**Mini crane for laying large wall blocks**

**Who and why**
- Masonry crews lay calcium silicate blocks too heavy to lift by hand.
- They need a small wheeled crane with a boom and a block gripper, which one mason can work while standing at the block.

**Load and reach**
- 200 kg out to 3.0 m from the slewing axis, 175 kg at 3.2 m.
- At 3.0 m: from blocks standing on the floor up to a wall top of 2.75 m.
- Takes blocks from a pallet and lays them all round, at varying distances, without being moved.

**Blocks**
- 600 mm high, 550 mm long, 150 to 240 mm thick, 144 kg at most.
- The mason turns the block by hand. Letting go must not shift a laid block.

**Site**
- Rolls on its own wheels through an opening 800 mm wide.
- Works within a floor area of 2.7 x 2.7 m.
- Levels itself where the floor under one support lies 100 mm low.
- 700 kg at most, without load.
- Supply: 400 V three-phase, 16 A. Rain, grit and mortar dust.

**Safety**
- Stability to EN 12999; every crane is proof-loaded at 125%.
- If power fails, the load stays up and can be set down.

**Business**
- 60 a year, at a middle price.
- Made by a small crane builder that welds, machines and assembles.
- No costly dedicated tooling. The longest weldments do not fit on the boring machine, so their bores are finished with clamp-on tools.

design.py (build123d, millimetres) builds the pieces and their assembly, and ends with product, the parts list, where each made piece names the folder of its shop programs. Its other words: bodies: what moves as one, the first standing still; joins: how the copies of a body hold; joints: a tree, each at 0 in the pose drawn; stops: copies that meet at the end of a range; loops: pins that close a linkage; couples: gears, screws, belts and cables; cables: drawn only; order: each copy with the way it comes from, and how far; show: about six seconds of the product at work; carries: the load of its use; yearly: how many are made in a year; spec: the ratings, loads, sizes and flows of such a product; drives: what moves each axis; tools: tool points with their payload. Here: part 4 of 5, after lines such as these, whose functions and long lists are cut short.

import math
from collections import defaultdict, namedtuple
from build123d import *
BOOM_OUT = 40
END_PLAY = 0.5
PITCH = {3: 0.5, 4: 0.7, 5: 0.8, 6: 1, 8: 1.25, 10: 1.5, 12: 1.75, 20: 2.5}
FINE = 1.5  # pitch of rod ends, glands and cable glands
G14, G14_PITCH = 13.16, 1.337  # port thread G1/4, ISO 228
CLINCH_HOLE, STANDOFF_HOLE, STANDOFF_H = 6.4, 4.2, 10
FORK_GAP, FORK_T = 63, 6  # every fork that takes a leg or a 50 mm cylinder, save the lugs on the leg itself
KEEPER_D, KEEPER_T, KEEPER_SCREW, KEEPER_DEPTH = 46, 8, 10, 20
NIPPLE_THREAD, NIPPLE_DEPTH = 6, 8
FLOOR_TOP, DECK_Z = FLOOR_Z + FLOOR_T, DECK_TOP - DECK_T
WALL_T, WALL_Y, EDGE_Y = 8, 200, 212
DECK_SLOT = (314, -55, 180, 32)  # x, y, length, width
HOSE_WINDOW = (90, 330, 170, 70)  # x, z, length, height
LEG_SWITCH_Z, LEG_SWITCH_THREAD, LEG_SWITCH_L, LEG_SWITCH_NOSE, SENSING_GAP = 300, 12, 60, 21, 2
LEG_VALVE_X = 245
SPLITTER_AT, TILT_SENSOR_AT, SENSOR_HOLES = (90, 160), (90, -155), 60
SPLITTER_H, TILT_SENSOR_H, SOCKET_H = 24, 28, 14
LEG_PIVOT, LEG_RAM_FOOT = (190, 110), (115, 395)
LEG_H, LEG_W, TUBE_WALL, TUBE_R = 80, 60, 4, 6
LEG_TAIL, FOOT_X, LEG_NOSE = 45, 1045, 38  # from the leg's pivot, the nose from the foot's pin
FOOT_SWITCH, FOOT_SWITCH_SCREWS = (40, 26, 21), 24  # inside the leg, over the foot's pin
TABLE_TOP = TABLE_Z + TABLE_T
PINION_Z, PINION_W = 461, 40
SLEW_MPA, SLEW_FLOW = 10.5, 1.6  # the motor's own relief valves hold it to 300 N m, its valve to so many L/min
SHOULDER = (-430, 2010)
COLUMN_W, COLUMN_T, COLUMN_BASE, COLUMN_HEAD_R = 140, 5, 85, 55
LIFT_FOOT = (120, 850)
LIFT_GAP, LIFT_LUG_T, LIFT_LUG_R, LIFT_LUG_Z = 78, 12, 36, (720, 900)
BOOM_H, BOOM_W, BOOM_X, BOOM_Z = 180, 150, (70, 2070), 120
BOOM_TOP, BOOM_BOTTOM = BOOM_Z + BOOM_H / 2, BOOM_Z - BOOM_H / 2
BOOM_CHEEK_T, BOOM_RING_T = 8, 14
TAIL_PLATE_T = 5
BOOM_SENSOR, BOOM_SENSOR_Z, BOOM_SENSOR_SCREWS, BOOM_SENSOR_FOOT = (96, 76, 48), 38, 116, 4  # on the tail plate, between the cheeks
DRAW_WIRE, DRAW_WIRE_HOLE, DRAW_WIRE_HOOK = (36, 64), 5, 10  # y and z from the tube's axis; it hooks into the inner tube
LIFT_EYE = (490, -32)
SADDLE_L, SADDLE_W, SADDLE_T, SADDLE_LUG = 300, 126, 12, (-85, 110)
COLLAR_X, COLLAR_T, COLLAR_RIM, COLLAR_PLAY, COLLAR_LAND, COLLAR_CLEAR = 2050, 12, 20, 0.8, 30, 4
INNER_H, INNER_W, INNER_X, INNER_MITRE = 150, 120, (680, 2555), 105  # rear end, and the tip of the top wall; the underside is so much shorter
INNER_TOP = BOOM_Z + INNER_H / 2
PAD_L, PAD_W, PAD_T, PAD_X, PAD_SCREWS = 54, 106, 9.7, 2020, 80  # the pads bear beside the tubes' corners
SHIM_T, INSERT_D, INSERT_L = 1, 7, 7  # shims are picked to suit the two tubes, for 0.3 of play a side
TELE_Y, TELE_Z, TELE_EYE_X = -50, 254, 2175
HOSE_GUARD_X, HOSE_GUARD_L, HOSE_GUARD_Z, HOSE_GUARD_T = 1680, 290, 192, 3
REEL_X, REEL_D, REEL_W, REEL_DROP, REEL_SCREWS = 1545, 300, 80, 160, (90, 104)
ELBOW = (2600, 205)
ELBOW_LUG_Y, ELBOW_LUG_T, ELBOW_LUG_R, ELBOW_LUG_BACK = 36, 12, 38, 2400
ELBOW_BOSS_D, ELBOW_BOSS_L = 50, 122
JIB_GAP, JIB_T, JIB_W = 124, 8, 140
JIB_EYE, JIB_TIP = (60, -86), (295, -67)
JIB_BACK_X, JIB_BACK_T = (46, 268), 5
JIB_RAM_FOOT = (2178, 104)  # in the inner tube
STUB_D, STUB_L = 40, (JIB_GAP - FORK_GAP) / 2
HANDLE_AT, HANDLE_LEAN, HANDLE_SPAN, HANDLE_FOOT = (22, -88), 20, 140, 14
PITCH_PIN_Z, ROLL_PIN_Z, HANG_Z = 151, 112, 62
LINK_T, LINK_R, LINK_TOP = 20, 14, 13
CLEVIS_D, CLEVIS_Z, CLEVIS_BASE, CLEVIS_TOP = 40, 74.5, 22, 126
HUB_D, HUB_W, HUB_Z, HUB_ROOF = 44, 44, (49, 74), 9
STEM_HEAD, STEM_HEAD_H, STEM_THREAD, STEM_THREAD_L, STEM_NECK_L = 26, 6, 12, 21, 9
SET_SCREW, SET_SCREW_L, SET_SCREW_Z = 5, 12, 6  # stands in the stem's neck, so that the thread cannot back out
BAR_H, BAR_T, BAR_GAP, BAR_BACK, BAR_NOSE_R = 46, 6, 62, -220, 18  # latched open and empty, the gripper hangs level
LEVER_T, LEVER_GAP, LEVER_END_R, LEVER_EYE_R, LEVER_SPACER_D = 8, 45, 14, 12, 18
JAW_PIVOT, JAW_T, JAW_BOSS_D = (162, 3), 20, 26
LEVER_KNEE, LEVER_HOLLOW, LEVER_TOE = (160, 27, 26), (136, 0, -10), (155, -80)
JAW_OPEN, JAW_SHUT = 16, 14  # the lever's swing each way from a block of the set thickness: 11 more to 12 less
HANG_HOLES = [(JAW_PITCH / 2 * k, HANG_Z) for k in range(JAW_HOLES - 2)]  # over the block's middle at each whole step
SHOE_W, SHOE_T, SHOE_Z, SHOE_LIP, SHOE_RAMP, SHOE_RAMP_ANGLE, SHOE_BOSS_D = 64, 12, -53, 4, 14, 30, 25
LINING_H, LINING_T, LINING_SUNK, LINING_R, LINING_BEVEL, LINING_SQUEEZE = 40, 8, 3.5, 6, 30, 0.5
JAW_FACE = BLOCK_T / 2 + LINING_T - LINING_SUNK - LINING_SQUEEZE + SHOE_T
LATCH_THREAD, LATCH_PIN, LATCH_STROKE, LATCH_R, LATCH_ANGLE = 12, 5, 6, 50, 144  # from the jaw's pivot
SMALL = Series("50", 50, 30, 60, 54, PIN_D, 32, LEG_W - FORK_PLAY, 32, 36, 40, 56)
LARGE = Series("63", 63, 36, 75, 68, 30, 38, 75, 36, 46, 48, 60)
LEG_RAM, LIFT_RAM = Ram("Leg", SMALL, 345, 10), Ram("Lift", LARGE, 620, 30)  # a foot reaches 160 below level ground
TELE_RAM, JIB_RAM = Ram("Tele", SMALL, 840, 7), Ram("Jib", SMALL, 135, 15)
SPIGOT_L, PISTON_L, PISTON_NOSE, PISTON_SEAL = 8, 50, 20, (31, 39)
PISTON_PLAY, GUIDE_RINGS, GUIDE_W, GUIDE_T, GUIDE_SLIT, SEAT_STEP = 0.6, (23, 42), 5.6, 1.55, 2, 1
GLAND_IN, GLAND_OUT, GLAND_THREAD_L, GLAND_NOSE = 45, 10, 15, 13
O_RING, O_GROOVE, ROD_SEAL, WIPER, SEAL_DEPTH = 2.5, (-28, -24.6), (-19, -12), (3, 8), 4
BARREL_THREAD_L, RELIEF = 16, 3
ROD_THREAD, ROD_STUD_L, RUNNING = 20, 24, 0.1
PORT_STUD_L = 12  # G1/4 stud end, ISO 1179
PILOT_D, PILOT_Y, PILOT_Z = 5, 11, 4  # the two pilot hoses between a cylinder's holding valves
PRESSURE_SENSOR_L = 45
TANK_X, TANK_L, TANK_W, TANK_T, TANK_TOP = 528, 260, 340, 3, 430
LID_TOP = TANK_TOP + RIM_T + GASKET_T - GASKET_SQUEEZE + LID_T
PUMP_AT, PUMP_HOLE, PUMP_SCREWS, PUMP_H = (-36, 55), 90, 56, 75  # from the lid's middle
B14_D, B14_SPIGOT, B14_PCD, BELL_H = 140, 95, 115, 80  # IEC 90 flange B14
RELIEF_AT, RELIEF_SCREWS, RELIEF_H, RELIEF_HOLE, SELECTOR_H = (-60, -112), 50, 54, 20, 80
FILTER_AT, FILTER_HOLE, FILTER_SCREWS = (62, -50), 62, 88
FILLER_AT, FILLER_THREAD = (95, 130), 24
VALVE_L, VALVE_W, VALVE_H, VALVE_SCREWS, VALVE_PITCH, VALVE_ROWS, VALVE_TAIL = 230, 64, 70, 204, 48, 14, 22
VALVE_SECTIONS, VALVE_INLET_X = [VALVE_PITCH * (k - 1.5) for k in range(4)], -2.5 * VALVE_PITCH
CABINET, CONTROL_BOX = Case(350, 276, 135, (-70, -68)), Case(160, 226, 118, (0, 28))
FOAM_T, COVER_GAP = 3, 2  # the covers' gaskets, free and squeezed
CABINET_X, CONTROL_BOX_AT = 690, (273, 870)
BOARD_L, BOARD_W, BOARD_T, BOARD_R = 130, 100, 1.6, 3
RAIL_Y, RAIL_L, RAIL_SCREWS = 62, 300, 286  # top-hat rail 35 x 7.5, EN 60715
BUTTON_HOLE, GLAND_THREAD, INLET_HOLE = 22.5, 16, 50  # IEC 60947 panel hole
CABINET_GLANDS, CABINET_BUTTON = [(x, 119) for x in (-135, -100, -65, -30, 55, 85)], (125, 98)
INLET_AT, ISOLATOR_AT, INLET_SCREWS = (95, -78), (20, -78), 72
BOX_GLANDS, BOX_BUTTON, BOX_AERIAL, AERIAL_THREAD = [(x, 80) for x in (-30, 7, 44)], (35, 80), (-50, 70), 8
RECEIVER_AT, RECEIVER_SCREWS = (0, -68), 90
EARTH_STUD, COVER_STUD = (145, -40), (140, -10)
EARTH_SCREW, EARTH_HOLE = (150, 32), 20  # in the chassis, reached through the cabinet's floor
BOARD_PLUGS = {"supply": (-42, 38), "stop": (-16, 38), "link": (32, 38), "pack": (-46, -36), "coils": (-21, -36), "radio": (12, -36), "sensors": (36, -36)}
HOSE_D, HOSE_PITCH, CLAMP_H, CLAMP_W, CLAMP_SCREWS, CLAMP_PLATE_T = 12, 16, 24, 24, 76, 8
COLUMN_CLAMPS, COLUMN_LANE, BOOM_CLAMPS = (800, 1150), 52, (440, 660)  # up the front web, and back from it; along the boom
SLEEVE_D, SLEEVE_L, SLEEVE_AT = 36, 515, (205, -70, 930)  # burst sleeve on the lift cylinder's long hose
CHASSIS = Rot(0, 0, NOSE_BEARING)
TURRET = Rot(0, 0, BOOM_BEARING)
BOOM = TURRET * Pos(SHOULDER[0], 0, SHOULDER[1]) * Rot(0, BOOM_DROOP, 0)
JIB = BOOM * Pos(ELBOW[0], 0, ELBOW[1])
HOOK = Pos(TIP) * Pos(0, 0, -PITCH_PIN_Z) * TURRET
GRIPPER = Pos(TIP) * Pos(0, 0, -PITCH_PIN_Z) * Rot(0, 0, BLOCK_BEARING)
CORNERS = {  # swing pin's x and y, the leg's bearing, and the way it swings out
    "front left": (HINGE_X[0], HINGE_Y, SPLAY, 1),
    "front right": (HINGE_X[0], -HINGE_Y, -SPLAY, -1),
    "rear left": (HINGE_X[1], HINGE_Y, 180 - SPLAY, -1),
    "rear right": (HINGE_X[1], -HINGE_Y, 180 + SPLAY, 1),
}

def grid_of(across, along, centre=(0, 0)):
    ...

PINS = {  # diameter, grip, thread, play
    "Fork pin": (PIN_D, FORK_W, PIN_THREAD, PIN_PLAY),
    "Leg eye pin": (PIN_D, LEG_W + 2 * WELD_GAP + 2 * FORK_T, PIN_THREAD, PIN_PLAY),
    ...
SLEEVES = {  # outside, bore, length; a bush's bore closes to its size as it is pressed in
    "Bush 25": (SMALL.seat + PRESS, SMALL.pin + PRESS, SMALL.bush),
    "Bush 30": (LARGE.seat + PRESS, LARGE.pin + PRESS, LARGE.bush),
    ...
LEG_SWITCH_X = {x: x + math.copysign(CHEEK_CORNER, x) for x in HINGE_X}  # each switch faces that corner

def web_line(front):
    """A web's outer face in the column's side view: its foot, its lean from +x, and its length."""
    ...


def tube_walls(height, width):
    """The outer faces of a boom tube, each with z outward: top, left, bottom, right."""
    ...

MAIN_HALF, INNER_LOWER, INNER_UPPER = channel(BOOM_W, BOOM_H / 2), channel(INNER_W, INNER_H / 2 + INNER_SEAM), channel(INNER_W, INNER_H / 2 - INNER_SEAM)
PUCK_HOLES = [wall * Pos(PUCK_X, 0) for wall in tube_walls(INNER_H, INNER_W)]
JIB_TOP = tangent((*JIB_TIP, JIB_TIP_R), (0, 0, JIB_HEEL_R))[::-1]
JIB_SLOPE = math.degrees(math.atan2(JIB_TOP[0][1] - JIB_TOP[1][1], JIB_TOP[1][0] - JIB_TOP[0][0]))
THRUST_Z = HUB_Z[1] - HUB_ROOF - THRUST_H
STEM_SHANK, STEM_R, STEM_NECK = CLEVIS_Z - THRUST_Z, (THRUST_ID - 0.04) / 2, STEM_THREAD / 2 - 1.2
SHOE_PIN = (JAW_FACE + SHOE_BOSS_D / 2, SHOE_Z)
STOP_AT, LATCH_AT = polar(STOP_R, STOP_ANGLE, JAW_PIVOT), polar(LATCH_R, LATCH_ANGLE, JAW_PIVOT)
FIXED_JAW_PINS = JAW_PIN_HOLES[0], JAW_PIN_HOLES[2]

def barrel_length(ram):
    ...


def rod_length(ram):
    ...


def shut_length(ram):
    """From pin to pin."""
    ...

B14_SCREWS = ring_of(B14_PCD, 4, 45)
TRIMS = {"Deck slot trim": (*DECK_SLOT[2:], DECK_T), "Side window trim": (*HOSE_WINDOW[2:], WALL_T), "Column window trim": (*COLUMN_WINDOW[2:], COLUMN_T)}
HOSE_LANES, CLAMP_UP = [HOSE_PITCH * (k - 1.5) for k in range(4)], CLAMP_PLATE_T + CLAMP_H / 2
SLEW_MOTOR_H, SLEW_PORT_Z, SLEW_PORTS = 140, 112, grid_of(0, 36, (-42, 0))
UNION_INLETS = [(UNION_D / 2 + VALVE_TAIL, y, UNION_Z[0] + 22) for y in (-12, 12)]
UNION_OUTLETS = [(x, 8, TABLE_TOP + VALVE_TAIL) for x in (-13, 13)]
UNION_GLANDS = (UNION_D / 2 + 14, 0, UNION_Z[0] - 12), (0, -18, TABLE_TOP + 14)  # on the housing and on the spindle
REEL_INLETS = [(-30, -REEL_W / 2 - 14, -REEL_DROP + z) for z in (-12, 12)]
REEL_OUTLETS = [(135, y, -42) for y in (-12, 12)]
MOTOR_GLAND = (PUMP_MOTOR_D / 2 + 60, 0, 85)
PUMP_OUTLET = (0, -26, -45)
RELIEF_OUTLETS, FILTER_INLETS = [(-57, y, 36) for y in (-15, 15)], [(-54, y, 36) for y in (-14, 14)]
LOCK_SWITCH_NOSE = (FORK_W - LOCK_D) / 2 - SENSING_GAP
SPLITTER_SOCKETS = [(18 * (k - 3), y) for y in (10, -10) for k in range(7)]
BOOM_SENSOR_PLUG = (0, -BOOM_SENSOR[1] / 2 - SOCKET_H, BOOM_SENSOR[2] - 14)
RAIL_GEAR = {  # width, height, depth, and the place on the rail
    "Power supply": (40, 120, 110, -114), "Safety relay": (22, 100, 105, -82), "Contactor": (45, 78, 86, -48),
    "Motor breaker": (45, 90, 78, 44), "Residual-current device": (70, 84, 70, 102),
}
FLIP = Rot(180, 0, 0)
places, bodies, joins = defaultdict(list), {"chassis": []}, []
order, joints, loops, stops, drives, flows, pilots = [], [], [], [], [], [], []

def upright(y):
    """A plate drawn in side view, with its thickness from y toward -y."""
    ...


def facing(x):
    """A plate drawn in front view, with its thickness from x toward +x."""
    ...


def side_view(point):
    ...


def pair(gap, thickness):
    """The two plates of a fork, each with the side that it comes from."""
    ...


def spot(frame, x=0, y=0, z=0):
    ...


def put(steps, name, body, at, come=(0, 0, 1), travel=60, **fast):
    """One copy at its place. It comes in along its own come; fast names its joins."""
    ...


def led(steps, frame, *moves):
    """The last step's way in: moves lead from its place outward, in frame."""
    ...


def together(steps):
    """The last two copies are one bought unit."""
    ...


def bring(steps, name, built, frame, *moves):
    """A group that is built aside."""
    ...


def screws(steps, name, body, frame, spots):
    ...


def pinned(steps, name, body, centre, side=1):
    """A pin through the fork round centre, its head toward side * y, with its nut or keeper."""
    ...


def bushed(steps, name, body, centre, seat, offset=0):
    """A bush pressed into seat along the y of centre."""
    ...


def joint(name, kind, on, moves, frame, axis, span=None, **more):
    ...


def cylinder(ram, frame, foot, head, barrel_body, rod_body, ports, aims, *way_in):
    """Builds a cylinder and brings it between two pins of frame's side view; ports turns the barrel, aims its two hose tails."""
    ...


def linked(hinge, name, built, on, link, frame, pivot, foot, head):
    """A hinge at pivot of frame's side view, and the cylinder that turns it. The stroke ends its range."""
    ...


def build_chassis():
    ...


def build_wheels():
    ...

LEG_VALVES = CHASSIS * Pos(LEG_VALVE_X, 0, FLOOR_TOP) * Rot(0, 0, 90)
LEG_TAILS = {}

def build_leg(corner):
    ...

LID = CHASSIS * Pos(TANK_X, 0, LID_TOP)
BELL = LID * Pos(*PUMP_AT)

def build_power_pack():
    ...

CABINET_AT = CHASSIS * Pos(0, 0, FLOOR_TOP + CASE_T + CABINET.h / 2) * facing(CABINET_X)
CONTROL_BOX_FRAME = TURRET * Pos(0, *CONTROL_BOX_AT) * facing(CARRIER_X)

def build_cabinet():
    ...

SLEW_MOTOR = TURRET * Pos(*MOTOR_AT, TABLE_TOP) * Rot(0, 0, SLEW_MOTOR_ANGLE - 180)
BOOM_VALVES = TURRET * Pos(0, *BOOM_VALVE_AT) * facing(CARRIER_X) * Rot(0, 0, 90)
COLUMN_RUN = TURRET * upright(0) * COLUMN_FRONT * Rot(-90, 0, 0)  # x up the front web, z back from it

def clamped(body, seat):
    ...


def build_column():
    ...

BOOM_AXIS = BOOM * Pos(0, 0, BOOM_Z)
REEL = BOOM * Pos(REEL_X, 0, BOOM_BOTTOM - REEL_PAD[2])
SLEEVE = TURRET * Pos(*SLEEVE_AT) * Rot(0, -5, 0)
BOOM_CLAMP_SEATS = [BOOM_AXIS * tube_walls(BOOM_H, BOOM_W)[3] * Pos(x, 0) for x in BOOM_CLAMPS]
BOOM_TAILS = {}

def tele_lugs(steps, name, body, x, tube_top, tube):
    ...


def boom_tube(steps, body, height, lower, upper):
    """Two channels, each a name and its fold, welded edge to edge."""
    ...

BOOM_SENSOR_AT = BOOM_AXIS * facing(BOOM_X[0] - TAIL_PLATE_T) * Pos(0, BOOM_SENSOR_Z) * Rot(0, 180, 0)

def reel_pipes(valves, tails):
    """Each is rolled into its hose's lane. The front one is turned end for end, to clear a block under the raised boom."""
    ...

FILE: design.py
def build_boom():
    steps, body, tele_foot = [], "boom", TELE_EYE_X - shut_length(TELE_RAM) - BOOM_OUT
    tube = bottom, top = boom_tube(steps, body, BOOM_H, *[("Main tube", MAIN_HALF)] * 2)
    put(steps, "Tail plate", body, BOOM_AXIS * facing(BOOM_X[0] - TAIL_PLATE_T), (0, 0, -1), weld=tube)
    put(steps, "Collar", body, BOOM_AXIS * facing(COLLAR_X), weld=tube)
    for (at, come), (ring_at, _) in zip(pair(BOOM_W, BOOM_CHEEK_T), pair(BOOM_W + 2 * BOOM_CHEEK_T, BOOM_RING_T)):
        cheek = put(steps, "Boom cheek", body, BOOM * at, (0, 0, come), weld=tube)
        put(steps, "Shoulder ring", body, BOOM * ring_at, (0, 0, come), weld=[cheek])
    saddle = put(steps, "Lift saddle", body, BOOM * Pos(LIFT_EYE[0] + sum(SADDLE_LUG) / 2, 0, BOOM_BOTTOM - SADDLE_T), (0, 0, -1), weld=[bottom])
    for at, _ in pair(LIFT_GAP, LIFT_LUG_T):
        put(steps, "Lift head lug", body, BOOM * side_view(LIFT_EYE) * at, (0, -1, 0), weld=[saddle])
    put(steps, "Reel pad", body, REEL, (0, 0, -1), weld=[bottom])
    tele_lugs(steps, "Tele foot lug", body, tele_foot, BOOM_TOP, top)
    put(steps, "Hose guard", body, BOOM * Pos(HOSE_GUARD_X + HOSE_GUARD_L / 2, -BOOM_W / 2, HOSE_GUARD_Z) * Rot(0, 0, -90), (1, 0, 0), weld=[top])
    for seat in BOOM_CLAMP_SEATS:
        put(steps, "Clamp plate", body, seat, weld=tube)
    put(steps, "Boom sensor", body, BOOM_SENSOR_AT, travel=100)
    screws(steps, "Button screw M5x10", body, BOOM_SENSOR_AT * Pos(0, 0, BOOM_SENSOR_FOOT), grid_of(BOOM_SENSOR_SCREWS, 0))
    bring(order, "main boom", steps, BOOM, (0, 0, 150))
    pinned(order, "Shoulder pin", body, BOOM)

    head = spot(TURRET.inverse() * BOOM * side_view(LIFT_EYE))[::2]
    lift = cylinder(LIFT_RAM, TURRET, LIFT_FOOT, head, "lift barrel", "lift rod", 0, (90, -90), (240, 0, -75), (0, 300, 0))
    pinned(order, "Lift pin", "column", TURRET * side_view(LIFT_FOOT))
    pinned(order, "Lift pin", body, BOOM * side_view(LIFT_EYE))
    linked("shoulder", "lift", lift, "column", body, TURRET, SHOULDER, LIFT_FOOT, head)

    steps, inner = [], "inner boom"
    bottom, top = boom_tube(steps, inner, INNER_H, ("Inner tube", INNER_LOWER), ("Inner tube top", INNER_UPPER))
    lugs = [put(steps, "Elbow lug", inner, JIB * at, (0, 1, 0), weld=[top]) for at, _ in pair(2 * ELBOW_LUG_Y, ELBOW_LUG_T)]
    boss = put(steps, "Elbow boss", inner, JIB * Rot(0, -120, 0) * upright(ELBOW_BOSS_L / 2), travel=130, weld=lugs)
    for at, come in pair(FORK_GAP, STUB_L):
        put(steps, "Stub boss", inner, BOOM * side_view(JIB_RAM_FOOT) * at, (0, 0, come), weld=[bottom])
    tele_lugs(steps, "Tele head lug", inner, TELE_EYE_X, INNER_TOP, top)
    for side in (1, -1):
        bushed(steps, "Bush 25", inner, JIB, boss, side * (ELBOW_BOSS_L - SMALL.bush) / 2)
    put(steps, "Grease nipple", inner, JIB * Rot(0, -30, 0) * Pos(0, 0, SLEEVES["Elbow boss"][0] / 2), travel=10)
    for hole in PUCK_HOLES:
        put(steps, "Tail shim", inner, BOOM_AXIS * hole, travel=15)
        put(steps, "Tail pad", inner, BOOM_AXIS * hole * Pos(0, 0, SHIM_T), travel=15)
    bring(order, inner, steps, BOOM, (BOOM_X[1] - INNER_X[0] + 20, 0, 0))
    for wall in tube_walls(BOOM_H, BOOM_W):
        at, steps, way_in = BOOM_AXIS * wall * Pos(PAD_X, 0), [], ((BOOM_X[1] - PAD_X + PAD_L / 2 + 2, 0, 0), (0, 0, 60))
        back = at * Pos(0, 0, -TUBE_WALL - SHIM_T)
        pad = put(steps, "Mouth pad", body, back)
        for x, y in grid_of(0, PAD_SCREWS):
            put(steps, "Insert", body, back * Pos(x, y), travel=10, press=[pad])
        bring(order, f"{pad} with inserts", steps, at, *way_in)
        put(order, "Mouth shim", body, back)
        led(order, at, *way_in)
        screws(order, "Screw M6x12", body, at, grid_of(0, PAD_SCREWS))

    beside = BOOM * Pos(0, TELE_Y, 0)
    tele = cylinder(TELE_RAM, beside, (tele_foot, TELE_Z), (TELE_EYE_X, TELE_Z), body, inner, -90, (0, 0), (0, 0, 120))
    pinned(order, "Fork pin", body, beside * Pos(tele_foot, 0, TELE_Z), -1)
    pinned(order, "Fork pin", inner, beside * Pos(TELE_EYE_X, 0, TELE_Z), -1)
    joint("extension", "slide", body, inner, BOOM_AXIS * Pos(PAD_X, 0, 0), (1, 0, 0), tele["span"])
    stops.extend({"joint": "extension", "at": at, "between": between} for at, between in zip(tele["span"], tele["ends"]))
    drives.append({"joint": "extension", **tele["drive"]})
    for seat in BOOM_CLAMP_SEATS:
        clamped(body, seat)
    put(order, "Hose reel", body, REEL, (0, 0, -1))
    screws(order, "Screw M8x14", body, REEL * Pos(0, 0, -6) * FLIP, grid_of(*REEL_SCREWS))

    head = ELBOW[0] + JIB_EYE[0], ELBOW[1] + JIB_EYE[1]
    jib = cylinder(JIB_RAM, BOOM, JIB_RAM_FOOT, head, "jib barrel", "jib rod", 0, (0, 0), (330, 0, 0), (250, 0, -150))
    pinned(order, "Jib cylinder pin", inner, BOOM * side_view(JIB_RAM_FOOT))
    linked("elbow", "jib", jib, inner, "jib", BOOM, ELBOW, JIB_RAM_FOOT, head)
    BOOM_TAILS.update(lift=lift["tails"], tele=tele["tails"], jib=reel_pipes(jib["valves"], jib["tails"]))


def build_jib():
    steps, body = [], "jib"
    back = put(steps, "Jib back", body, JIB * side_view(JIB_TOP[0]) * Rot(0, JIB_SLOPE, 0) * Pos((JIB_BACK_X[0] - JIB_TOP[0][0]) / math.cos(math.radians(JIB_SLOPE)), 0, -JIB_BACK_T - 1))
    for name, (at, come), (stub_at, _) in zip(("Jib left cheek", "Jib right cheek"), pair(JIB_GAP, JIB_T), pair(FORK_GAP, STUB_L)):
        cheek = put(steps, name, body, JIB * at, (0, 0, come), weld=[back])
        put(steps, "Stub boss", body, JIB * side_view(JIB_EYE) * stub_at, (0, -1, 0), 150, weld=[cheek])
    bring(order, body, steps, JIB, (250, 0, 0))
    pinned(order, "Jib pin", body, JIB)
    pinned(order, "Jib pin", body, JIB * side_view(JIB_EYE))
    for name, side in (("Grey handle", 1), ("Black handle", -1)):
        at = JIB * side_view(HANDLE_AT) * Rot(0, HANDLE_LEAN, 0) * Rot(-90 * side, 0, 0) * Pos(0, 0, JIB_W / 2)
        put(order, name, body, at)
        screws(order, "Screw M6x20", body, at * Pos(0, 0, HANDLE_FOOT), grid_of(0, HANDLE_SPAN))


def jaw_shoe(steps, body, turn, behind):
    """A shoe, welded to what stands behind it, and its lining."""
    at = GRIPPER * Rot(0, 0, turn) * Pos(JAW_FACE, 0, SHOE_Z) * Rot(0, -90, 0)
    shoe = put(steps, "Jaw shoe", body, at, weld=[behind])
    return put(steps, "Jaw lining", body, at * Pos(0, 0, SHOE_T - LINING_SUNK), glue=[shoe])


def build_gripper():
    hub_steps, hub, lever, body, hang = [], "hub", "jaw lever", "gripper", GRIPPER * side_view(HANG_HOLES[0])
    put(hub_steps, "Swivel hub", hub, hang * upright(0))
    put(hub_steps, "Thrust bearing race", hub, HOOK * Pos(0, 0, THRUST_Z), (0, 0, -1))
    put(hub_steps, "Thrust bearing balls", "swivel", HOOK * Pos(0, 0, THRUST_Z))
    together(hub_steps)
    put(hub_steps, "Swivel stem", "swivel", HOOK * Pos(0, 0, THRUST_Z), (0, 0, -1))
    put(hub_steps, "Clevis", "swivel", HOOK * Pos(0, 0, CLEVIS_Z))
    put(hub_steps, "Set screw M5x12", "swivel", HOOK * Pos(STEM_NECK + SET_SCREW_L, 0, CLEVIS_Z + SET_SCREW_Z) * Rot(0, 90, 0), travel=20)

    shoe_steps, rocker = [], GRIPPER * side_view(SHOE_PIN)
    moving = jaw_shoe(shoe_steps, "shoe", 0, put(shoe_steps, "Shoe boss", "shoe", rocker * upright(SLEEVES["Shoe boss"][2] / 2)))
    steps, (near, far) = [], [GRIPPER * at for at, _ in pair(LEVER_GAP, LEVER_T)]
    cheek = put(steps, "Jaw lever", lever, near)
    bring(steps, hub, hub_steps, GRIPPER, (0, -60, 0))
    bring(steps, "shoe", shoe_steps, GRIPPER, (0, -80, 0))
    put(steps, "Lever spacer", lever, GRIPPER * side_view(LEVER_TOE) * upright(LEVER_GAP / 2))
    put(steps, "Jaw lever", lever, far)
    for hole in (SHOE_PIN, LEVER_TOE):
        pinned(steps, "Shoe pin", lever, GRIPPER * side_view(hole), -1)

    fixed_steps = []
    jaw = put(fixed_steps, "Fixed jaw", body, GRIPPER * upright(JAW_T / 2))
    for hole in FIXED_JAW_PINS:
        put(fixed_steps, "Jaw boss", body, GRIPPER * side_view(hole) * upright(BAR_GAP / 2), weld=[jaw])
    jaw_shoe(fixed_steps, body, 180, jaw)

    frame_steps, (near, far) = [], [GRIPPER * at for at, _ in pair(BAR_GAP, BAR_T)]
    put(frame_steps, "Gripper bar", body, near)
    bring(frame_steps, "fixed jaw", fixed_steps, GRIPPER, (0, -100, 0))
    bring(frame_steps, lever, steps, GRIPPER, (0, -100, 0))
    put(frame_steps, "Gripper bar", body, far)
    *_, stop = [pinned(frame_steps, "Jaw pin", body, GRIPPER * side_view(hole), -1) for hole in (*FIXED_JAW_PINS, JAW_PIVOT, STOP_AT)]
    latch_at = GRIPPER * side_view(LATCH_AT) * Rot(-90, 0, 0) * Pos(0, 0, BAR_GAP / 2 + BAR_T)
    latch = put(frame_steps, "Latch body", body, latch_at, travel=15)
    bolt = put(frame_steps, "Latch bolt", "latch", latch_at)
    together(frame_steps)
    pitch, roll = HOOK * Pos(0, 0, PITCH_PIN_Z), HOOK * Pos(0, 0, ROLL_PIN_Z)
    put(frame_steps, "Cross link", "cross link", pitch * facing(-LINK_T / 2), (0, 1, 0))
    pinned(frame_steps, "Clevis pin", "swivel", roll * Rot(0, 0, -90))
    bring(order, body, frame_steps, GRIPPER, (0, 0, -100))
    pinned(order, "Tip pin", "jib", pitch)
    block, opened = put(order, "Block", body, GRIPPER, (0, 0, -1), 110), {"hang": -JAW_OPEN}
    joint("tip pitch", "hinge", "jib", "cross link", pitch, (0, 1, 0), slack=True)
    joint("tip roll", "hinge", "cross link", "swivel", roll, (1, 0, 0), slack=True)
    joint("swivel", "hinge", "swivel", hub, HOOK * Pos(0, 0, HUB_Z[1] - HUB_ROOF / 2), (0, 0, 1), holds_by="hand")
    joint("hang", "hinge", hub, lever, hang, (0, 1, 0), slack=True)
    joint("shoe", "hinge", lever, "shoe", rocker, (0, 1, 0), slack=True)
    joint("jaw", "hinge", lever, body, GRIPPER * side_view(JAW_PIVOT), (0, 1, 0), (0, JAW_OPEN), after=opened, holds_by="load")
    joint("latch", "slide", body, "latch", latch_at, (0, 0, -1), (0, LATCH_STROKE), after={**opened, "jaw": JAW_OPEN}, holds_by=[bolt, latch])
    stops.extend([{"joint": "jaw", "at": 0, "between": [moving, block]}, {"joint": "jaw", "at": JAW_OPEN, "between": [cheek, stop]}])


build_chassis()
for corner in CORNERS:
    build_leg(corner)
build_power_pack()
build_cabinet()
build_wheels()
build_column()
build_boom()
build_jib()
build_gripper()

# ================================================================ Hoses and cables
# Rails: 400 V 3~ from the inlet, 16 A breaker, 5 A drawn. 24 V 5 A from the power supply, for boards, sensors and receiver.
#   Safe 24 V, 5 A, from the same supply through the safety relay, for all valve coils and both contactors.
# Pump motor, 4.6 A: inlet > isolator > residual-current breaker > motor breaker > two contactors in series > 3 x 1.5 cable.
# Leg cylinders: leg valve bank, eight coils of 0.8 A, each on an output of the cabinet's board; 12 x 0.75 cable.
# Pressure block: the selector's two coils on two more outputs, and the thermostat on an input of that board; 6 x 0.75 cable.
# Slew motor and lift, extension and jib cylinders: boom valve bank, eight coils of 0.8 A, on the control box's board; 14 x 0.75 cable.
# Radio receiver: RS-485 to the radio plug of the control box's board, which has its own transceiver and serial port for it.
# The 10 x 1 link cable takes both 24 V rails, the boards' RS-485 and the stop loop through the rotary union's slip ring.
#   Below the union an eleventh core brings the signal of the union's angle sensor to a 4 to 20 mA input of the cabinet's board.
# Moment limiter, on the control box's four 4 to 20 mA inputs: a pressure sensor on each side of the lift piston, behind the holding valves,
#   whose leads join the coils' cable at the bank's plug; and the boom sensor's angle and length, by a 4 x 0.25 lead inside the column.
#   The two pressures give the rod's force, the angle its lever, angle and length the radius, with the jib counted as stretched.
#   At the load chart it bars all moves that add moment; at 110%, or with a signal out of range, the board's relay opens the stop loop.
#   The angle ends the lift 1 degree short of its stroke's end, so that no pump pressure is trapped under the piston and read as load.
# Outriggers: each leg has a switch for swung out, one for lock pin in and one for foot on the ground, with M12 leads to the splitter box.
#   It passes on one signal a leg, high only with all three, and the tilt sensor's two angles; 8 x 0.25 cable to the inputs of the cabinet's board.
#   To level, the board pushes each leg down until its signal is high, then the lowest ones until both angles are under 0.3 degrees.
#   The selector feeds the boom only once all four are high and both angles under 1 degree, and the legs only with the boom in and the hook empty.
#   The board lets a leg rise only with the boom within 10 degrees of the nose, and with the angle sensor's signal in range.
#   At work one leg may go low, as the far foot goes light; with two low, or over 1 degree of tilt, the load can only be brought in and set down.
# Both boards are alike: the cabinet's leaves its radio plug empty, the control box's its supply and pack plugs. Their lamps are for service.
# Earth: inlet > cabinet's stud > cover, power supply, pump motor and chassis, each by its own wire.
# Both stop buttons, the receiver's stop contacts and both boards' relays lie in series in the safety relay's two channels: it drops contactors and coils.
# Oil, 6 L/min, relief at 16 MPa: pump > pressure block > leg bank, or rotary union and boom bank > return filter. The jib's twin hose pays out from the reel.
#   With no move called the selector lets the pump run free to the tank. In a move the bank's bypass compensator holds the pump 1 MPa over the load:
#   about 250 W of heat over a shift, which warms the oil by 20 to 40 K. At 70 C the thermostat lets only the load be set down.
# Brakes: the slew motor's is let off by its own hoses' pressure; each cylinder is held both ways by a valve on each port, which the other port's
#   pressure opens through a pilot hose. A centred spool vents both its hoses to the tank, so brake and valves shut at once.
#   Without power, a load is lowered by the release screw of the lift cylinder's lower holding valve.
cables = []


def rounded(corners, radius):
    """Points with their headings along straights between corners, each corner rounded to radius."""
    ways = [(b - a).normalized() for a, b in zip(corners, corners[1:])]
    points = [(corners[0], ways[0])]
    for corner, u, v in zip(corners[1:], ways, ways[1:]):
        turn = math.radians(u.get_angle(v))
        if turn > 0.005:
            start, inward, count = corner - u * radius * math.tan(turn / 2), (v - u * u.dot(v)).normalized(), math.ceil(turn / 0.8)
            for t in (turn * k / count for k in range(count + 1)):
                points.append((start + (u * math.sin(t) + inward * (1 - math.cos(t))) * radius, u * math.cos(t) + inward * math.sin(t)))
    return points + [(corners[-1], ways[-1])]


def lay(diameter, *runs, finish="black rubber"):
    """Each run is a body and its corners; between two runs the line hangs free."""
    through = [[body, [round(v, 2) for v in at], [round(v, 4) for v in heading]] for body, corners in runs for at, heading in rounded(corners, 3.6 * diameter)]
    cables.append({"d": diameter, "finish": finish, "through": through})


def via(frame, *corners):
    return [(frame * Pos(*corner)).position for corner in corners]


def into(tail, lead=50):
    """The last straight, into a hose tail that points along its x."""
    return via(tail, (lead, 0, 0), (0, 0, 0))


def from_port(bank, section, row, lead):
    return via(bank * Pos(VALVE_SECTIONS[section], row * VALVE_ROWS, VALVE_H + VALVE_TAIL), (0, 0, 0), (0, 0, lead))


def to_supply(bank, row, lead):
    return via(bank * Pos(-VALVE_L / 2 - VALVE_TAIL, row * VALVE_ROWS, VALVE_H / 2), (-lead, 0, 0), (0, 0, 0))


def to_coils(bank, lead=38):
    return via(bank * Pos(VALVE_L / 2 + VALVE_TAIL, 0, VALVE_H / 2), (lead, 0, 0), (0, 0, 0))


def on_board(case, plug, height, along=0):
    """From a plug of a case's board, straight up to that height."""
    frame, turn = (CABINET_AT, 0) if case is CABINET else (CONTROL_BOX_FRAME, 90)
    return via(frame * Pos(*case.board) * Rot(0, 0, turn) * Pos(*BOARD_PLUGS[plug]), (along, 0, STANDOFF_H + BOARD_T), (along, 0, height))


SLOT_X, OVER_LID, UNDER_DECK = DECK_SLOT[0], LID_TOP + 86, UNION_INLETS[0][2]


def lay_supply_hoses():
    relief, strainer = LID * Pos(*RELIEF_AT), LID * Pos(*FILTER_AT)
    outlet = via(BELL * Pos(*PUMP_OUTLET), (0, -16, 0), (0, -64, 0))
    lay(HOSE_D, ("chassis", outlet + via(LID, (0, -37, -150), (*RELIEF_AT, -150)) + via(relief, (0, 0, -VALVE_TAIL))))
    ends = [relief * Pos(*at) for at in RELIEF_OUTLETS] + [strainer * Pos(*at) for at in FILTER_INLETS]
    for k, end in enumerate(ends):
        _, y, z = spot(CHASSIS.inverse() * end)
        start, row = [end.position] + via(CHASSIS, (SLOT_X, y, z)), 1 if k > 1 else -1
        if k % 2 == 0:
            inlet = via(LEG_VALVES * Pos(VALVE_INLET_X, -row * VALVE_ROWS, VALVE_H + VALVE_TAIL), (0, 0, 40), (0, 0, 0))
            lay(HOSE_D, ("chassis", start + via(CHASSIS, (SLOT_X, y, DECK_Z - 35)) + inlet))
        else:
            inlet, outlet, level = UNION_INLETS[k // 2], UNION_OUTLETS[k // 2], 664 - 12 * k
            lay(HOSE_D, ("chassis", start + via(CHASSIS, (SLOT_X, y, UNDER_DECK), (150, inlet[1], UNDER_DECK), inlet)))
            lay(HOSE_D, ("column", via(TURRET, outlet, (*outlet[:2], level), (-72 + 11 * k, 84 + 20 * k, level)) + to_supply(BOOM_VALVES, -row, 70)))


def lay_leg_hoses():
    for corner, section in (("front right", 0), ("rear right", 1), ("rear left", 2), ("front left", 3)):
        (x, y, _, out), (frame, tails, _) = CORNERS[corner], LEG_TAILS[corner]
        window, side = HOSE_WINDOW[0] + math.copysign(48, x), math.copysign(1, y)
        for row, tail in zip((1, -1), tails):
            z = HOSE_WINDOW[1] - 15 * row
            inside = from_port(LEG_VALVES, section, row, z - FLOOR_TOP - VALVE_H - VALVE_TAIL) + via(CHASSIS, (window, VALVE_SECTIONS[section], z), (window, side * (WALL_Y + 10), z))
            along = [] if row > 0 else via(frame, (130, 92 * out, 410), (300, 92 * out, 350))
            slack = via(frame, (-10, 190 * out, z + 30), (-6, 188 * out, z + 31))  # a bow, for the leg's swing and lift
            lay(HOSE_D, ("chassis", inside), ("chassis", slack), (f"{corner} barrel", along + into(tail, 15 if row > 0 else 90)))


def lay_boom_hoses():
    for row, (x, y) in zip((1, -1), SLEW_PORTS):
        port = SLEW_MOTOR * Pos(x - VALVE_TAIL, y, SLEW_PORT_Z) * Rot(0, 0, 180)
        lay(HOSE_D, ("column", from_port(BOOM_VALVES, 0, row, 88 + 18 * row) + [into(port)[0] + Vector(0, 0, 140 + 20 * row)] + into(port)))
    bottom, top = BOOM_TAILS["lift"]
    lay(HOSE_D, ("column", from_port(BOOM_VALVES, 1, 1, 20)), ("lift barrel", via(TURRET, (120, 98, 918)) + into(bottom, 62)))
    hanging = via(TURRET, (150, 126, 840), (215, 126, 830), (SLEEVE_AT[0] + 9, SLEEVE_AT[1], 830)) + via(SLEEVE, (0, 0, SLEEVE_L + 10))
    lay(HOSE_D, ("column", from_port(BOOM_VALVES, 1, -1, 20)), ("lift barrel", hanging + into(top, 52)))
    lay(SLEEVE_D, ("lift barrel", via(SLEEVE, (0, 0, 0), (0, 0, SLEEVE_L))), finish="#e2dfda plastic")

    for k, lane in enumerate(HOSE_LANES):
        row, beside, flank, clear = (-1, 1)[k % 2], COLUMN_W / 2 + CLAMP_UP, -BOOM_W / 2 - CLAMP_UP, -BOOM_W / 2 - 45
        start = from_port(BOOM_VALVES, 2 + k // 2, row, 100 - 16 * k)
        climb = via(COLUMN_RUN, (730 - 22 * k, beside, COLUMN_LANE + lane), (1195 + 24 * k, beside, COLUMN_LANE + lane), (1250 + 24 * k, beside + 8, -34 - 5 * k), (1260 + 24 * k, clear, -34 - 5 * k), (1430, clear, 70 - lane), (1590 - lane, clear, 70 - lane), (1625 - lane, clear, 40 - lane))
        column = "column", start + [start[1] + Vector(0, 0, 130 - 48 * (k // 2))] + climb
        held = via(BOOM_AXIS, (225, clear, -lane), (290, clear, -lane), (390, flank, -lane), (720 + 30 * min(k, 3 - k), flank, -lane))
        if k == 0:
            lay(HOSE_D, column, ("boom", held + via(BOOM, (850, -80, 272), (1010, -112, 276)) + into(BOOM_TAILS["tele"][0], 40)))
        elif k == 1:
            lay(HOSE_D, column, ("boom", held + via(BOOM, (880, -92, 246), (1010, -112, 246), (1110, -112, 220), (1240, -112, 220)) + into(BOOM_TAILS["tele"][1], 640)))
        else:
            lay(HOSE_D, column, ("boom", held + via(BOOM, (1150, -87, 40 - lane)) + into(REEL * Pos(*REEL_INLETS[3 - k]) * Rot(0, 0, 180) * Pos(VALVE_TAIL, 0, 0), 90)))
    for (x, y, z), tail in zip(REEL_OUTLETS, BOOM_TAILS["jib"]):
        lay(HOSE_D, ("boom", via(REEL, (x, y, z), (x + 20, y, z))), ("jib barrel", into(tail, 20)))


def lay_cabinet_wires():
    def terminal(name, up, lead, across=0, z=30):
        """On the top (up = 1) or bottom face of a unit on the rail, and a point that far from it."""
        _, height, _, x = RAIL_GEAR[name]
        return via(CABINET_AT * Pos(x + across, RAIL_Y + up * height / 2, z), (0, 0, 0), (0, up * lead, 0))

    def wire(diameter, *parts, finish="grey plastic"):
        lay(diameter, ("chassis", [corner for part in parts for corner in part]), finish=finish)

    second, inlet, isolator = RAIL_GEAR["Contactor"][0] + 1, CABINET_AT * Pos(*INLET_AT, CABINET.d + COVER_GAP - 28), CABINET_AT * Pos(*ISOLATOR_AT, CABINET.d + COVER_GAP - 44)
    wire(6, via(inlet, (-8, 0, 0), (-8, 0, -45)), via(isolator, (0, 0, -29), (0, 0, 0)))
    stud, (x, z), level = CABINET_AT * Pos(*EARTH_STUD), CABINET_GLANDS[5], LID_TOP + BELL_H + MOTOR_GLAND[2]
    to_motor = via(CABINET_AT, (x, 10, z)) + via(CHASSIS, (CABINET_X + z, x, level), (TANK_X + PUMP_AT[0] + MOTOR_GLAND[0] - 20, x, level))
    wire(5, via(stud, (0, 2.5, 9), (0, 40, 9), (0, 50, 80)), to_motor, finish="green plastic")
    for run in (  # those from the cover hang in loops, so that it can be set aside
        via(inlet, (12, 0, 0), (12, 0, -30)) + via(CABINET_AT, (55, -115, 50), (135, -110, 45)) + via(stud, (0, 0, 32), (0, 0, 12)),
        via(CABINET_AT * Pos(*COVER_STUD), (0, 0, CABINET.d + COVER_GAP - 10), (0, 0, 100), (25, -110, 100), (25, -110, 55), (25, -30, 55)) + via(stud, (20, 0, 9), (2.5, 0, 9)),
        via(stud, (0, -2.5, 9), (0, -50, 9)) + via(CABINET_AT, (EARTH_SCREW[0], -110, EARTH_SCREW[1]), (EARTH_SCREW[0], -CABINET.h / 2 + 1.3, EARTH_SCREW[1])),
        via(stud, (-2.5, 0, 9), (-110, 0, 9)) + via(CABINET_AT, (10, -12, 12), (-128, -12, 12)) + terminal("Power supply", -1, 0, -14, 12)[:1],
    ):
        wire(3, run, finish="green plastic")
    wire(6, via(isolator, (0, -24, 15), (0, -50, 15), (0, -50, -63)), terminal("Residual-current device", -1, 148)[::-1])
    wire(6, terminal("Residual-current device", 1, 28), terminal("Motor breaker", 1, 25)[::-1])
    wire(6, terminal("Motor breaker", -1, 25), terminal("Contactor", -1, 31, second)[::-1])
    wire(6, terminal("Contactor", 1, 25, second), terminal("Contactor", 1, 25)[::-1])
    wire(5, terminal("Residual-current device", -1, 62, 22, 42), via(CABINET_AT, (-10, -22, 50)), terminal("Power supply", -1, 22, -10, 50)[::-1])
    wire(4, terminal("Power supply", -1, 32, 2, 70), on_board(CABINET, "supply", 70)[::-1])
    wire(4, terminal("Power supply", -1, 18, 0, 82), terminal("Safety relay", -1, 28, 0, 78)[::-1])
    wire(5, terminal("Safety relay", -1, 52, -4, 38)[:1], on_board(CABINET, "stop", 38)[::-1])
    wire(4, terminal("Safety relay", 1, 17, 0, 55), terminal("Contactor", 1, 28, -2, 55)[::-1])
    wire(4, terminal("Contactor", 1, 20, 10, 55), terminal("Contactor", 1, 20, second, 55)[::-1])
    wire(4, via(CABINET_AT, (CABINET_BUTTON[0] - 18, 128, CABINET_BUTTON[1]), (-82, 128, 78)), terminal("Safety relay", 1, 0, 0, 78)[:1])

    def out_of(gland, level, y):
        """Up through a gland of the roof, and along the tank's lid."""
        x, z = CABINET_GLANDS[gland]
        return via(CABINET_AT, (x, 20, z)) + via(CHASSIS, (CABINET_X + z, x, level), (650, y, level))

    lay(9, ("chassis", terminal("Contactor", -1, 40, 0, 45) + via(CABINET_AT, (CABINET_GLANDS[4][0], -17, CABINET_GLANDS[4][1]))
            + via(CHASSIS, (CABINET_X + CABINET_GLANDS[4][1], PUMP_AT[1], LID_TOP + BELL_H + MOTOR_GLAND[2])) + via(BELL * Pos(0, 0, BELL_H), MOTOR_GLAND)))
    coils = via(LID * Pos(*RELIEF_AT, RELIEF_H + SELECTOR_H), (0, 0, 30), (0, 0, 0))
    lay(7, ("chassis", on_board(CABINET, "pack", 119) + out_of(0, LID_TOP + RELIEF_H + SELECTOR_H + 30, -125) + coils))
    harness = via(CHASSIS, (420, -74, OVER_LID), (SLOT_X, 24, OVER_LID), (SLOT_X, 24, UNDER_DECK), (LEG_VALVE_X, 170, UNDER_DECK))
    lay(9, ("chassis", on_board(CABINET, "coils", 119) + out_of(1, OVER_LID, -74) + harness + to_coils(LEG_VALVES)))
    trunk = via(CHASSIS, (425, -60, OVER_LID + 14), (SLOT_X, 6, OVER_LID + 14), (SLOT_X, 6, UNDER_DECK + 18), (SPLITTER_AT[0], 110, UNDER_DECK + 18))
    lay(6, ("chassis", on_board(CABINET, "sensors", 119) + out_of(2, OVER_LID + 14, -60) + trunk + to_splitter(3, 280)))
    link = on_board(CABINET, "link", 119) + out_of(3, OVER_LID + 28, -46) + via(CHASSIS, (430, -46, OVER_LID + 28), (SLOT_X, -14, OVER_LID + 28))
    below, above = UNION_GLANDS
    lay(9, ("chassis", link + via(CHASSIS, (SLOT_X, -14, below[2]), (SLOT_X - 60, 0, below[2]), below)))
    gland = via(CONTROL_BOX_FRAME, (BOX_GLANDS[0][0], -185, BOX_GLANDS[0][1]), (BOX_GLANDS[0][0], -50, BOX_GLANDS[0][1]))
    lay(9, ("column", via(TURRET, above, (*above[:2], 620), (-30, -10, 688), (-42, 80, 688)) + gland + on_board(CONTROL_BOX, "link", 80)[::-1]))


def to_splitter(k, level):
    """From that height straight down into the splitter's k-th socket."""
    return via(CHASSIS * Pos(*SPLITTER_AT) * Pos(*SPLITTER_SOCKETS[k]), (0, 0, level), (0, 0, FLOOR_TOP + SPLITTER_H + SOCKET_H))


def lay_sensor_leads():
    for (corner, (x, y, _, out)), sockets in zip(CORNERS.items(), ((6, 5, 4), (13, 12, 11), (0, 1, 2), (7, 8, 9))):
        (frame, _, lock_switch), side, fore = LEG_TAILS[corner], math.copysign(1, y), math.copysign(1, x)
        tail, level = WALL_Y + LEG_SWITCH_NOSE - LEG_SWITCH_L, 270 + 10 * side
        lead = via(CHASSIS, (LEG_SWITCH_X[x], side * tail, LEG_SWITCH_Z), (LEG_SWITCH_X[x], side * (tail - 25), LEG_SWITCH_Z), (x - 110 * fore, side * (tail - 25), level + 10))
        lay(4, ("chassis", lead + to_splitter(sockets[0], level + 10)))

        over_boss = LEG_H / 2 - TUBE_WALL - 7
        foot = [(f"{corner} leg", via(frame * side_view(LEG_PIVOT), (FOOT_X - FOOT_SWITCH[0] / 2, 0, over_boss), (-LEG_TAIL - 5, 0, over_boss))),
                (f"{corner} bracket", via(frame, (80, 0, 235), (80, 0, 290), (165, 0, 290), (165, 55 * out, 290), (90, 55 * out, 310)))]
        lock = [(f"{corner} bracket", via(lock_switch * Pos(0, 0, LEG_SWITCH_L - LOCK_SWITCH_NOSE), (0, 0, 0), (0, 0, 10)))]
        for runs, k, apart in zip((foot, lock), sockets[1:], (26, 12)):
            window, z = HOSE_WINDOW[0] + apart * fore, HOSE_WINDOW[1]
            bow = via(frame, (10, (170 - apart) * out, z), (6, (172 - apart) * out, z))
            inside = via(CHASSIS, (window, side * (WALL_Y + 15), z), (window, side * (WALL_Y - 30), z))
            lay(4, *runs, ("chassis", bow), ("chassis", inside + via(CHASSIS, (window, -110, level)) * (side < 0) + to_splitter(k, level)))
    tilt = via(CHASSIS * Pos(*TILT_SENSOR_AT), (0, 0, FLOOR_TOP + TILT_SENSOR_H + SOCKET_H), (0, 0, 245))
    lay(4, ("chassis", tilt + to_splitter(10, 245)))


def lay_limiter_leads():
    lower, upper = [at * Pos(0, 0, PRESSURE_SENSOR_L) for at in places["Pressure sensor"]]
    plug = BOOM_VALVES * Pos(VALVE_L / 2 + VALVE_TAIL / 2, 0, VALVE_H / 2 + 13)
    down = via(upper, (0, 0, 0), (0, 0, 18), (45, 0, 18), (110, -12, -64)) + via(lower, (-220, -12, -64), (-190, -12, -56))
    for run, x in ((via(lower, (0, 0, 0), (0, 0, 15), (-12, -16, 15)), -3), (down, 3)):
        lay(4, ("lift barrel", run), ("column", via(plug, (x, 72, 60), (x, 0, 60), (x, 0, 0))))

    back = TURRET * side_view(SHOULDER) * Rot(0, -web_line(False)[1], 0)  # x up the back web, z toward it
    inside = via(back, (55, 0, 50), (15, 0, 40), (-60, 0, 38), (-1250, 0, -10)) + via(TURRET, (-52, 0, 708), (-52, 110, 708))
    x, z = BOX_GLANDS[2]
    to_board = via(CONTROL_BOX_FRAME, (x, -162, z), (x, 10, z)) + on_board(CONTROL_BOX, "sensors", z)[::-1]
    lay(4, ("boom", via(BOOM_SENSOR_AT * Pos(*BOOM_SENSOR_PLUG), (0, 0, 0), (0, -22, 0), (0, -26, 30))), ("column", inside + to_board))
    wire = BOOM_AXIS * Pos(0, *DRAW_WIRE)
    lay(1, ("boom", via(wire, (BOOM_X[0] - TAIL_PLATE_T, 0, 0), (BOOM_X[0] + 20, 0, 0))),
        ("inner boom", via(wire, (INNER_X[0] - 20, 0, 0), (INNER_X[0] + DRAW_WIRE_HOOK, 0, 0), (INNER_X[0] + DRAW_WIRE_HOOK, 0, INNER_H / 2 - DRAW_WIRE[1]))), finish="steel")

def lay_control_box_wires():
    box, (x, z) = CONTROL_BOX_FRAME, BOX_GLANDS[1]
    behind = via(box, (x, -50, z), (x, -185, z), (-40, -185, -25), (-90, 205, -25))
    lay(9, ("column", on_board(CONTROL_BOX, "coils", z) + behind + to_coils(BOOM_VALVES)))
    lay(4, ("column", via(box, (BOX_BUTTON[0], 88, BOX_BUTTON[1] - 18), (BOX_BUTTON[0], 88, 42)) + on_board(CONTROL_BOX, "stop", 42)[::-1]), finish="grey plastic")
    receiver = box * Pos(*RECEIVER_AT, STANDOFF_H + 26)
    lay(4, ("column", via(receiver, (-10, 0, 0), (-10, 0, 64)) + via(box, (BOX_BUTTON[0] - 10, 20, 92), (BOX_BUTTON[0] - 10, CONTROL_BOX.h / 2 - 44, 92))), finish="grey plastic")
    lay(5, ("column", via(receiver, (30, 0, 0), (30, 0, 22)) + on_board(CONTROL_BOX, "radio", 58)[::-1]), finish="grey plastic")
    lay(3, ("column", via(box, (BOX_AERIAL[0], CONTROL_BOX.h / 2 - 8, BOX_AERIAL[1]), (BOX_AERIAL[0], 85, BOX_AERIAL[1]), (-64, 50, 56)) + via(receiver, (-30, 0, 20), (-30, 0, 0))))


lay_supply_hoses()
lay_leg_hoses()
lay_boom_hoses()
for pilot in pilots:
    lay(PILOT_D, pilot)
lay_cabinet_wires()
lay_sensor_leads()
lay_limiter_leads()
lay_control_box_wires()

# ================================================================ What each piece is
BLUE, ZINC, GREY, BLACK = "#2440b4 paint", "zinc steel", "#77797a paint", "black plastic"
PLATE, MILD, THIN, ALLOY = "structural steel S355", "mild steel S235", "steel DC01", "alloy steel 42CrMo4"
RAMS = (LEG_RAM, LIFT_RAM, TELE_RAM, JIB_RAM)


def thread(male, d, pitch, start, end):
    return {"male": male, "d": d, "pitch": pitch, "from": list(start), "to": list(end)}


def axial(male, d, pitch, z0, z1, at=(0, 0)):
    return thread(male, d, pitch, (*at, z0), (*at, z1))


def made(material, finish, *names, **more):
    return {name: {"folder": name.lower().replace(" ", "_"), "material": material, "finish": finish, **more} for name in names}


def bought(what, finish, grams, *threads, material="steel", **more):
    return {"bought": what, "finish": finish, "material": material, "grams": grams, **({"threads": list(threads)} if threads else {}), **more}


PIECES = {
    **made(PLATE, BLUE, "Floor", "Deck", "Side wall", "Front wall", "Rear wall", "Union stay", "Axle", "Knuckle", "Bracket cheek", "Bracket web", "Leg tube", "Leg boss", "Leg lug", "Foot pad", "Foot ear",
           "Turntable", "Column front", "Column back", "Column window side", "Column plain side", "Shoulder boss", "Lift foot pad", "Lift foot lug", "Valve carrier", "Clamp plate",
           "Main tube", "Tail plate", "Collar", "Boom cheek", "Shoulder ring", "Lift saddle", "Lift head lug", "Reel pad", "Tele plate", "Tele foot lug", "Tele head lug",
           "Inner tube", "Inner tube top", "Elbow lug", "Elbow boss", "Stub boss", "Jib back", "Jib left cheek", "Jib right cheek", "Port boss", "Cylinder bottom 50", "Cylinder bottom 63"),
    **made(THIN, BLUE, "Hatch", "Gear guard", "Guard floor", "Hose guard", "Control box shell", "Control box roof", "Control box floor", "Control box lip", "Control box cover"),
    **made(THIN, GREY, "Cabinet shell", "Cabinet roof", "Cabinet floor", "Cabinet lip", "Cabinet cover"),
    **made("galvanised steel DX51D", ZINC, "Mouth shim", "Tail shim"),
    **made("foam", "black rubber", "Cabinet gasket", "Control box gasket"),
    **made(MILD, GREY, "Tank shell", "Tank end", "Tank skid"),
    **made(MILD, BLUE, "Tank rim", "Tank lid"),
    **made("rubber NBR", "black rubber", "Tank gasket"),
    **made("rubber NR", "black rubber", "Jaw lining"),
    **made(PLATE, ZINC, "Cylinder guard", "Keeper", "Cross link", "Swivel hub", "Jaw lever", "Fixed jaw", "Jaw boss", "Jaw shoe", "Shoe boss", "Lever spacer", "Gripper bar"),
    **made(ALLOY, ZINC, *PINS, "Lock pin"),
    **made(ALLOY, ZINC, "Clevis", threads=[axial(False, STEM_THREAD, PITCH[STEM_THREAD], 0, CLEVIS_BASE)]),
    **made(ALLOY, ZINC, "Swivel stem", threads=[axial(True, STEM_THREAD, PITCH[STEM_THREAD], STEM_SHANK + STEM_NECK_L, STEM_SHANK + STEM_THREAD_L)]),
    **made(ALLOY, "blackened steel", "Pinion"),
    **made("phosphor bronze", "bronze", "Bush 25", "Bush 30", "Bush 35", "Swing washer"),
    **made("acetal (POM)", BLACK, "Mouth pad", "Tail pad"),
    **made("FR4", "green", "Valve driver board"),
}
for ram in RAMS:
    end, stud = barrel_length(ram), rod_length(ram)
    PIECES |= made(PLATE, BLUE, f"{ram.name} barrel", threads=[axial(False, ram.series.thread, FINE, end - BARREL_THREAD_L, end)])
    PIECES |= made("hardened shaft steel", "chrome", f"{ram.name} rod", threads=[axial(True, ROD_THREAD, FINE, -ROD_STUD_L, -RELIEF), axial(True, ROD_THREAD, FINE, stud + RELIEF, stud + ROD_STUD_L)])
for s in (SMALL, LARGE):
    PIECES |= made("ductile iron", "blackened steel", f"Gland {s.name}", threads=[axial(True, s.thread, FINE, -GLAND_THREAD_L, -RELIEF)])
    PIECES |= made("ductile iron", "cast iron", f"Piston {s.name}", threads=[axial(False, ROD_THREAD, FINE, PISTON_L - ROD_STUD_L - 2.5, PISTON_L)])
    PIECES |= made(PLATE, BLUE, f"Rod eye {s.name}", threads=[thread(False, ROD_THREAD, FINE, (-s.reach, 0, 0), (ROD_STUD_L + 2.5 - s.reach, 0, 0))])
    PIECES |= {
        f"Piston seal {s.name}": bought(f"double-acting piston seal {s.bore} x {s.bore - 2 * SEAL_DEPTH} x 8", "black rubber", 6, material="rubber NBR"),
        f"Guide ring {s.name}": bought(f"split piston guide ring {s.bore} x {GUIDE_W} x {GUIDE_T}", "brown plastic", 2, material="acetal (POM)", flexible=True),
        f"Rod seal {s.name}": bought(f"U-ring rod seal {s.rod} x {s.rod + 2 * SEAL_DEPTH} x 6.3", "black rubber", 3, material="rubber NBR"),
        f"Wiper {s.name}": bought(f"wiper ring {s.rod} x {s.rod + 2 * SEAL_DEPTH} x 5/8, ISO 6195 type A", "black rubber", 2, material="rubber NBR"),
        f"Gland ring {s.name}": {"bought": f"ORING {s.bore + SEAT_STEP - 4}x{O_RING}", "material": "rubber NBR"},
    }
PIECES |= made(MILD, ZINC, "Reel pipe")

SCREWS = {name: ("ISO7380" if name.startswith("Button") else "ISO4026" if name.startswith("Set") else "ISO10642" if name == "Screw M10x25" else "ISO4762", *map(int, name.split("M")[-1].split("x"))) for name in places if "crew M" in name}
SLEWING_RING = "four-point ball slewing ring 365 x 196 x 58, 90 teeth module 4, with lip seals"
ORBITAL_MOTOR = f"orbital hydraulic motor 200 cm3, 300 N m, with spring-applied disc brake, dual counterbalance valve and cross-port relief valves {SLEW_MPA} MPa"
ROTARY_UNION = "two-way rotary union G1/4, 25 MPa, with ten-way slip ring 24 V 6 A and built-in angle sensor 4 to 20 mA"
VALVES = "with bypass compensator and four proportional 4/3 cartridges, A and B to tank when centred, 24 V 19 W coils, hand overrides"
CASTOR = "swivel castor 100 with brake on wheel and swivel, polyurethane on steel, 300 kg"
VALVE_THREADS = [axial(False, 8, PITCH[8], 0, 18, at) for at in grid_of(VALVE_SCREWS, 0)]
PUMP_MOTOR = "three-phase motor IEC 90 B14, 400 V 2.2 kW, 2850 rpm"
GEAR_PUMP = "gear pump 2.1 cm3, 6 L/min at 16 MPa, with suction strainer"
ISOLATOR = "rotary isolator switch for panel mounting, 3-pole, 400 V 20 A"
PORT_STUD = axial(True, G14, G14_PITCH, 0, -PORT_STUD_L)
PIECES |= {name: {"bought": f"{standard} M{d}x{length}"} for name, (standard, d, length) in SCREWS.items()}
PIECES |= {
    "Nut M20": {"bought": "ISO7040 M20"},
    "Nut M10": {"bought": "ISO7040 M10"},
    "Clinch nut": {"bought": "CLINCH M5"},
    "Standoff": {"bought": f"STANDOFF M3x{STANDOFF_H}"},
    "Cable gland": {"bought": f"GLAND M{GLAND_THREAD}"},
    "Gland nut": bought("lock nut M16 x 1.5 for a cable gland", BLACK, 2, axial(False, GLAND_THREAD, FINE, 0, 5), material="PA6"),
    "Grease nipple": bought("grease nipple DIN 71412 M6", ZINC, 3, axial(True, NIPPLE_THREAD, 1, 0, -5.5)),
    "Holding valve": bought("banjo load-holding valve G1/4, 25 MPa, pilot ratio 4:1, with pilot inlet and outlet and release screw", ZINC, 260, PORT_STUD),
    "Pressure sensor": bought("pressure transmitter G1/4, 25 MPa, 4 to 20 mA", "steel", 70, PORT_STUD),
    "Drain plug": bought("screw plug G1/4 with its seal, ISO 1179", ZINC, 18, PORT_STUD),
    "Insert": {"bought": f"INSERT M6x{INSERT_L}"},
    **{name: bought(f"rubber grommet for a slot {length} x {width} in {plate} mm plate", "black rubber", 15, material="rubber NBR") for name, (length, width, plate) in TRIMS.items()},
    "Slewing ring outer": bought(SLEWING_RING, "steel", 13000),
    "Slewing ring inner": bought(SLEWING_RING, "steel", 10000),
    "Slew motor": bought(ORBITAL_MOTOR, "#2a62d8 paint", 6800),
    "Slew motor shaft": bought(ORBITAL_MOTOR, "steel", 700, axial(False, KEEPER_SCREW, PITCH[KEEPER_SCREW], PINION_Z - TABLE_TOP + END_PLAY, PINION_Z - TABLE_TOP + END_PLAY + KEEPER_DEPTH)),
    "Rotary union spindle": bought(ROTARY_UNION, ZINC, 2600),
    "Rotary union housing": bought(ROTARY_UNION, "aluminium", 1900, material="aluminium"),
    "Wheel": bought("solid rubber wheel 250 x 60 with roller bearing, bore 25, 350 kg", "#26262a plastic", 4200),
    "Castor plate": bought(CASTOR, ZINC, 500),
    "Castor wheel": bought(CASTOR, "#26262a plastic", 1100),
    "Pump motor": bought(PUMP_MOTOR, "#1f6fa8 paint", 15700, *[axial(False, 8, PITCH[8], 0, 16, at) for at in B14_SCREWS]),
    "Pump motor shaft": bought(PUMP_MOTOR, "steel", 280),
    "Bell housing": bought("bell housing IEC 90 B14 to pump group 1, with face seal", "aluminium", 1500, *[axial(False, 8, PITCH[8], 0, 16, at) for at in grid_of(PUMP_SCREWS, 0)], material="aluminium"),
    "Coupling": bought("jaw coupling 24 to 12, keyed", "aluminium", 300, material="aluminium"),
    "Gear pump": bought(GEAR_PUMP, "aluminium", 1330, material="aluminium"),
    "Gear pump shaft": bought(GEAR_PUMP, "steel", 70),
    "Relief block": bought("pressure block with relief valve 16 MPa, 4/3 selector with two 24 V 19 W coils, open to tank when centred, thermostat 70 C, face seal and return pipe", ZINC, 1600),
    "Return filter": bought("tank-top return filter 10 um, 20 L/min", BLACK, 700, material="aluminium"),
    "Filler cap": bought("filler breather M24 x 1.5 with dipstick", BLACK, 50, axial(True, FILLER_THREAD, FINE, 0, -10), material="PA6"),
    "Valve bank": bought(f"valve bank {VALVES}, first section limited to {SLEW_FLOW} L/min", "#8d9092 paint", 5600, *VALVE_THREADS),
    "Leg valve bank": bought(f"valve bank {VALVES}, all ports on top", "#8d9092 paint", 6000, *VALVE_THREADS),
    "Hose clamp": bought("hose clamp for four hoses 12 mm, DIN 3015", BLACK, 35, material="PP"),
    "Hose strap": bought("rubber strap 165 x 25 x 3 with a button hole at each end", "black rubber", 14, material="rubber NBR"),
    "Earth stud": {"bought": "STUD M5x12"},
    "Earth nut": {"bought": "ISO4032 M5"},
    "Hose reel": bought("enclosed spring reel for twin hose DN6, 1.5 m", "#3a3a3e paint", 6000),
    "Hose end": bought("crimped hose end DN6 with nut and cutting ring for pipe 12 L, ISO 8434-1, 25 MPa", ZINC, 55),
    "Leg switch": bought("inductive sensor M12 x 1, 24 V, range 4 mm", "nickel", 30, axial(True, LEG_SWITCH_THREAD, 1, 0, LEG_SWITCH_NOSE - LEG_SWITCH_L)),
    "Lock switch": bought("inductive sensor M12 x 1, 24 V, range 4 mm, nut outside", "nickel", 30, axial(True, LEG_SWITCH_THREAD, 1, 0, -LOCK_SWITCH_NOSE)),
    "Foot switch": bought("inductive block sensor 24 V, range 5 mm, IP67", BLACK, 45, *[axial(False, 5, PITCH[5], 0, 12, at) for at in grid_of(FOOT_SWITCH_SCREWS, 0)], material="PA6"),
    "Boom sensor": bought("draw-wire length sensor 2.5 m with inclinometer, two outputs 4 to 20 mA", BLACK, 550, material="aluminium"),
    "Sensor splitter": bought("sensor splitter box with AND gates, fourteen M12 sockets", BLACK, 220, *[axial(False, 5, PITCH[5], 0, 12, at) for at in grid_of(SENSOR_HOLES, 0)], material="PA6"),
    "Tilt sensor": bought("two-axis tilt sensor 10 degrees, 24 V, two outputs 4 to 20 mA", BLACK, 120, *[axial(False, 5, PITCH[5], 0, 12, at) for at in grid_of(SENSOR_HOLES, 0)], material="aluminium"),
    "Hat rail": bought("top-hat rail 35 x 7.5, EN 60715", ZINC, 100),
    "Power supply": bought("rail power supply 230 V to 24 V, 120 W", "aluminium", 600, material="aluminium"),
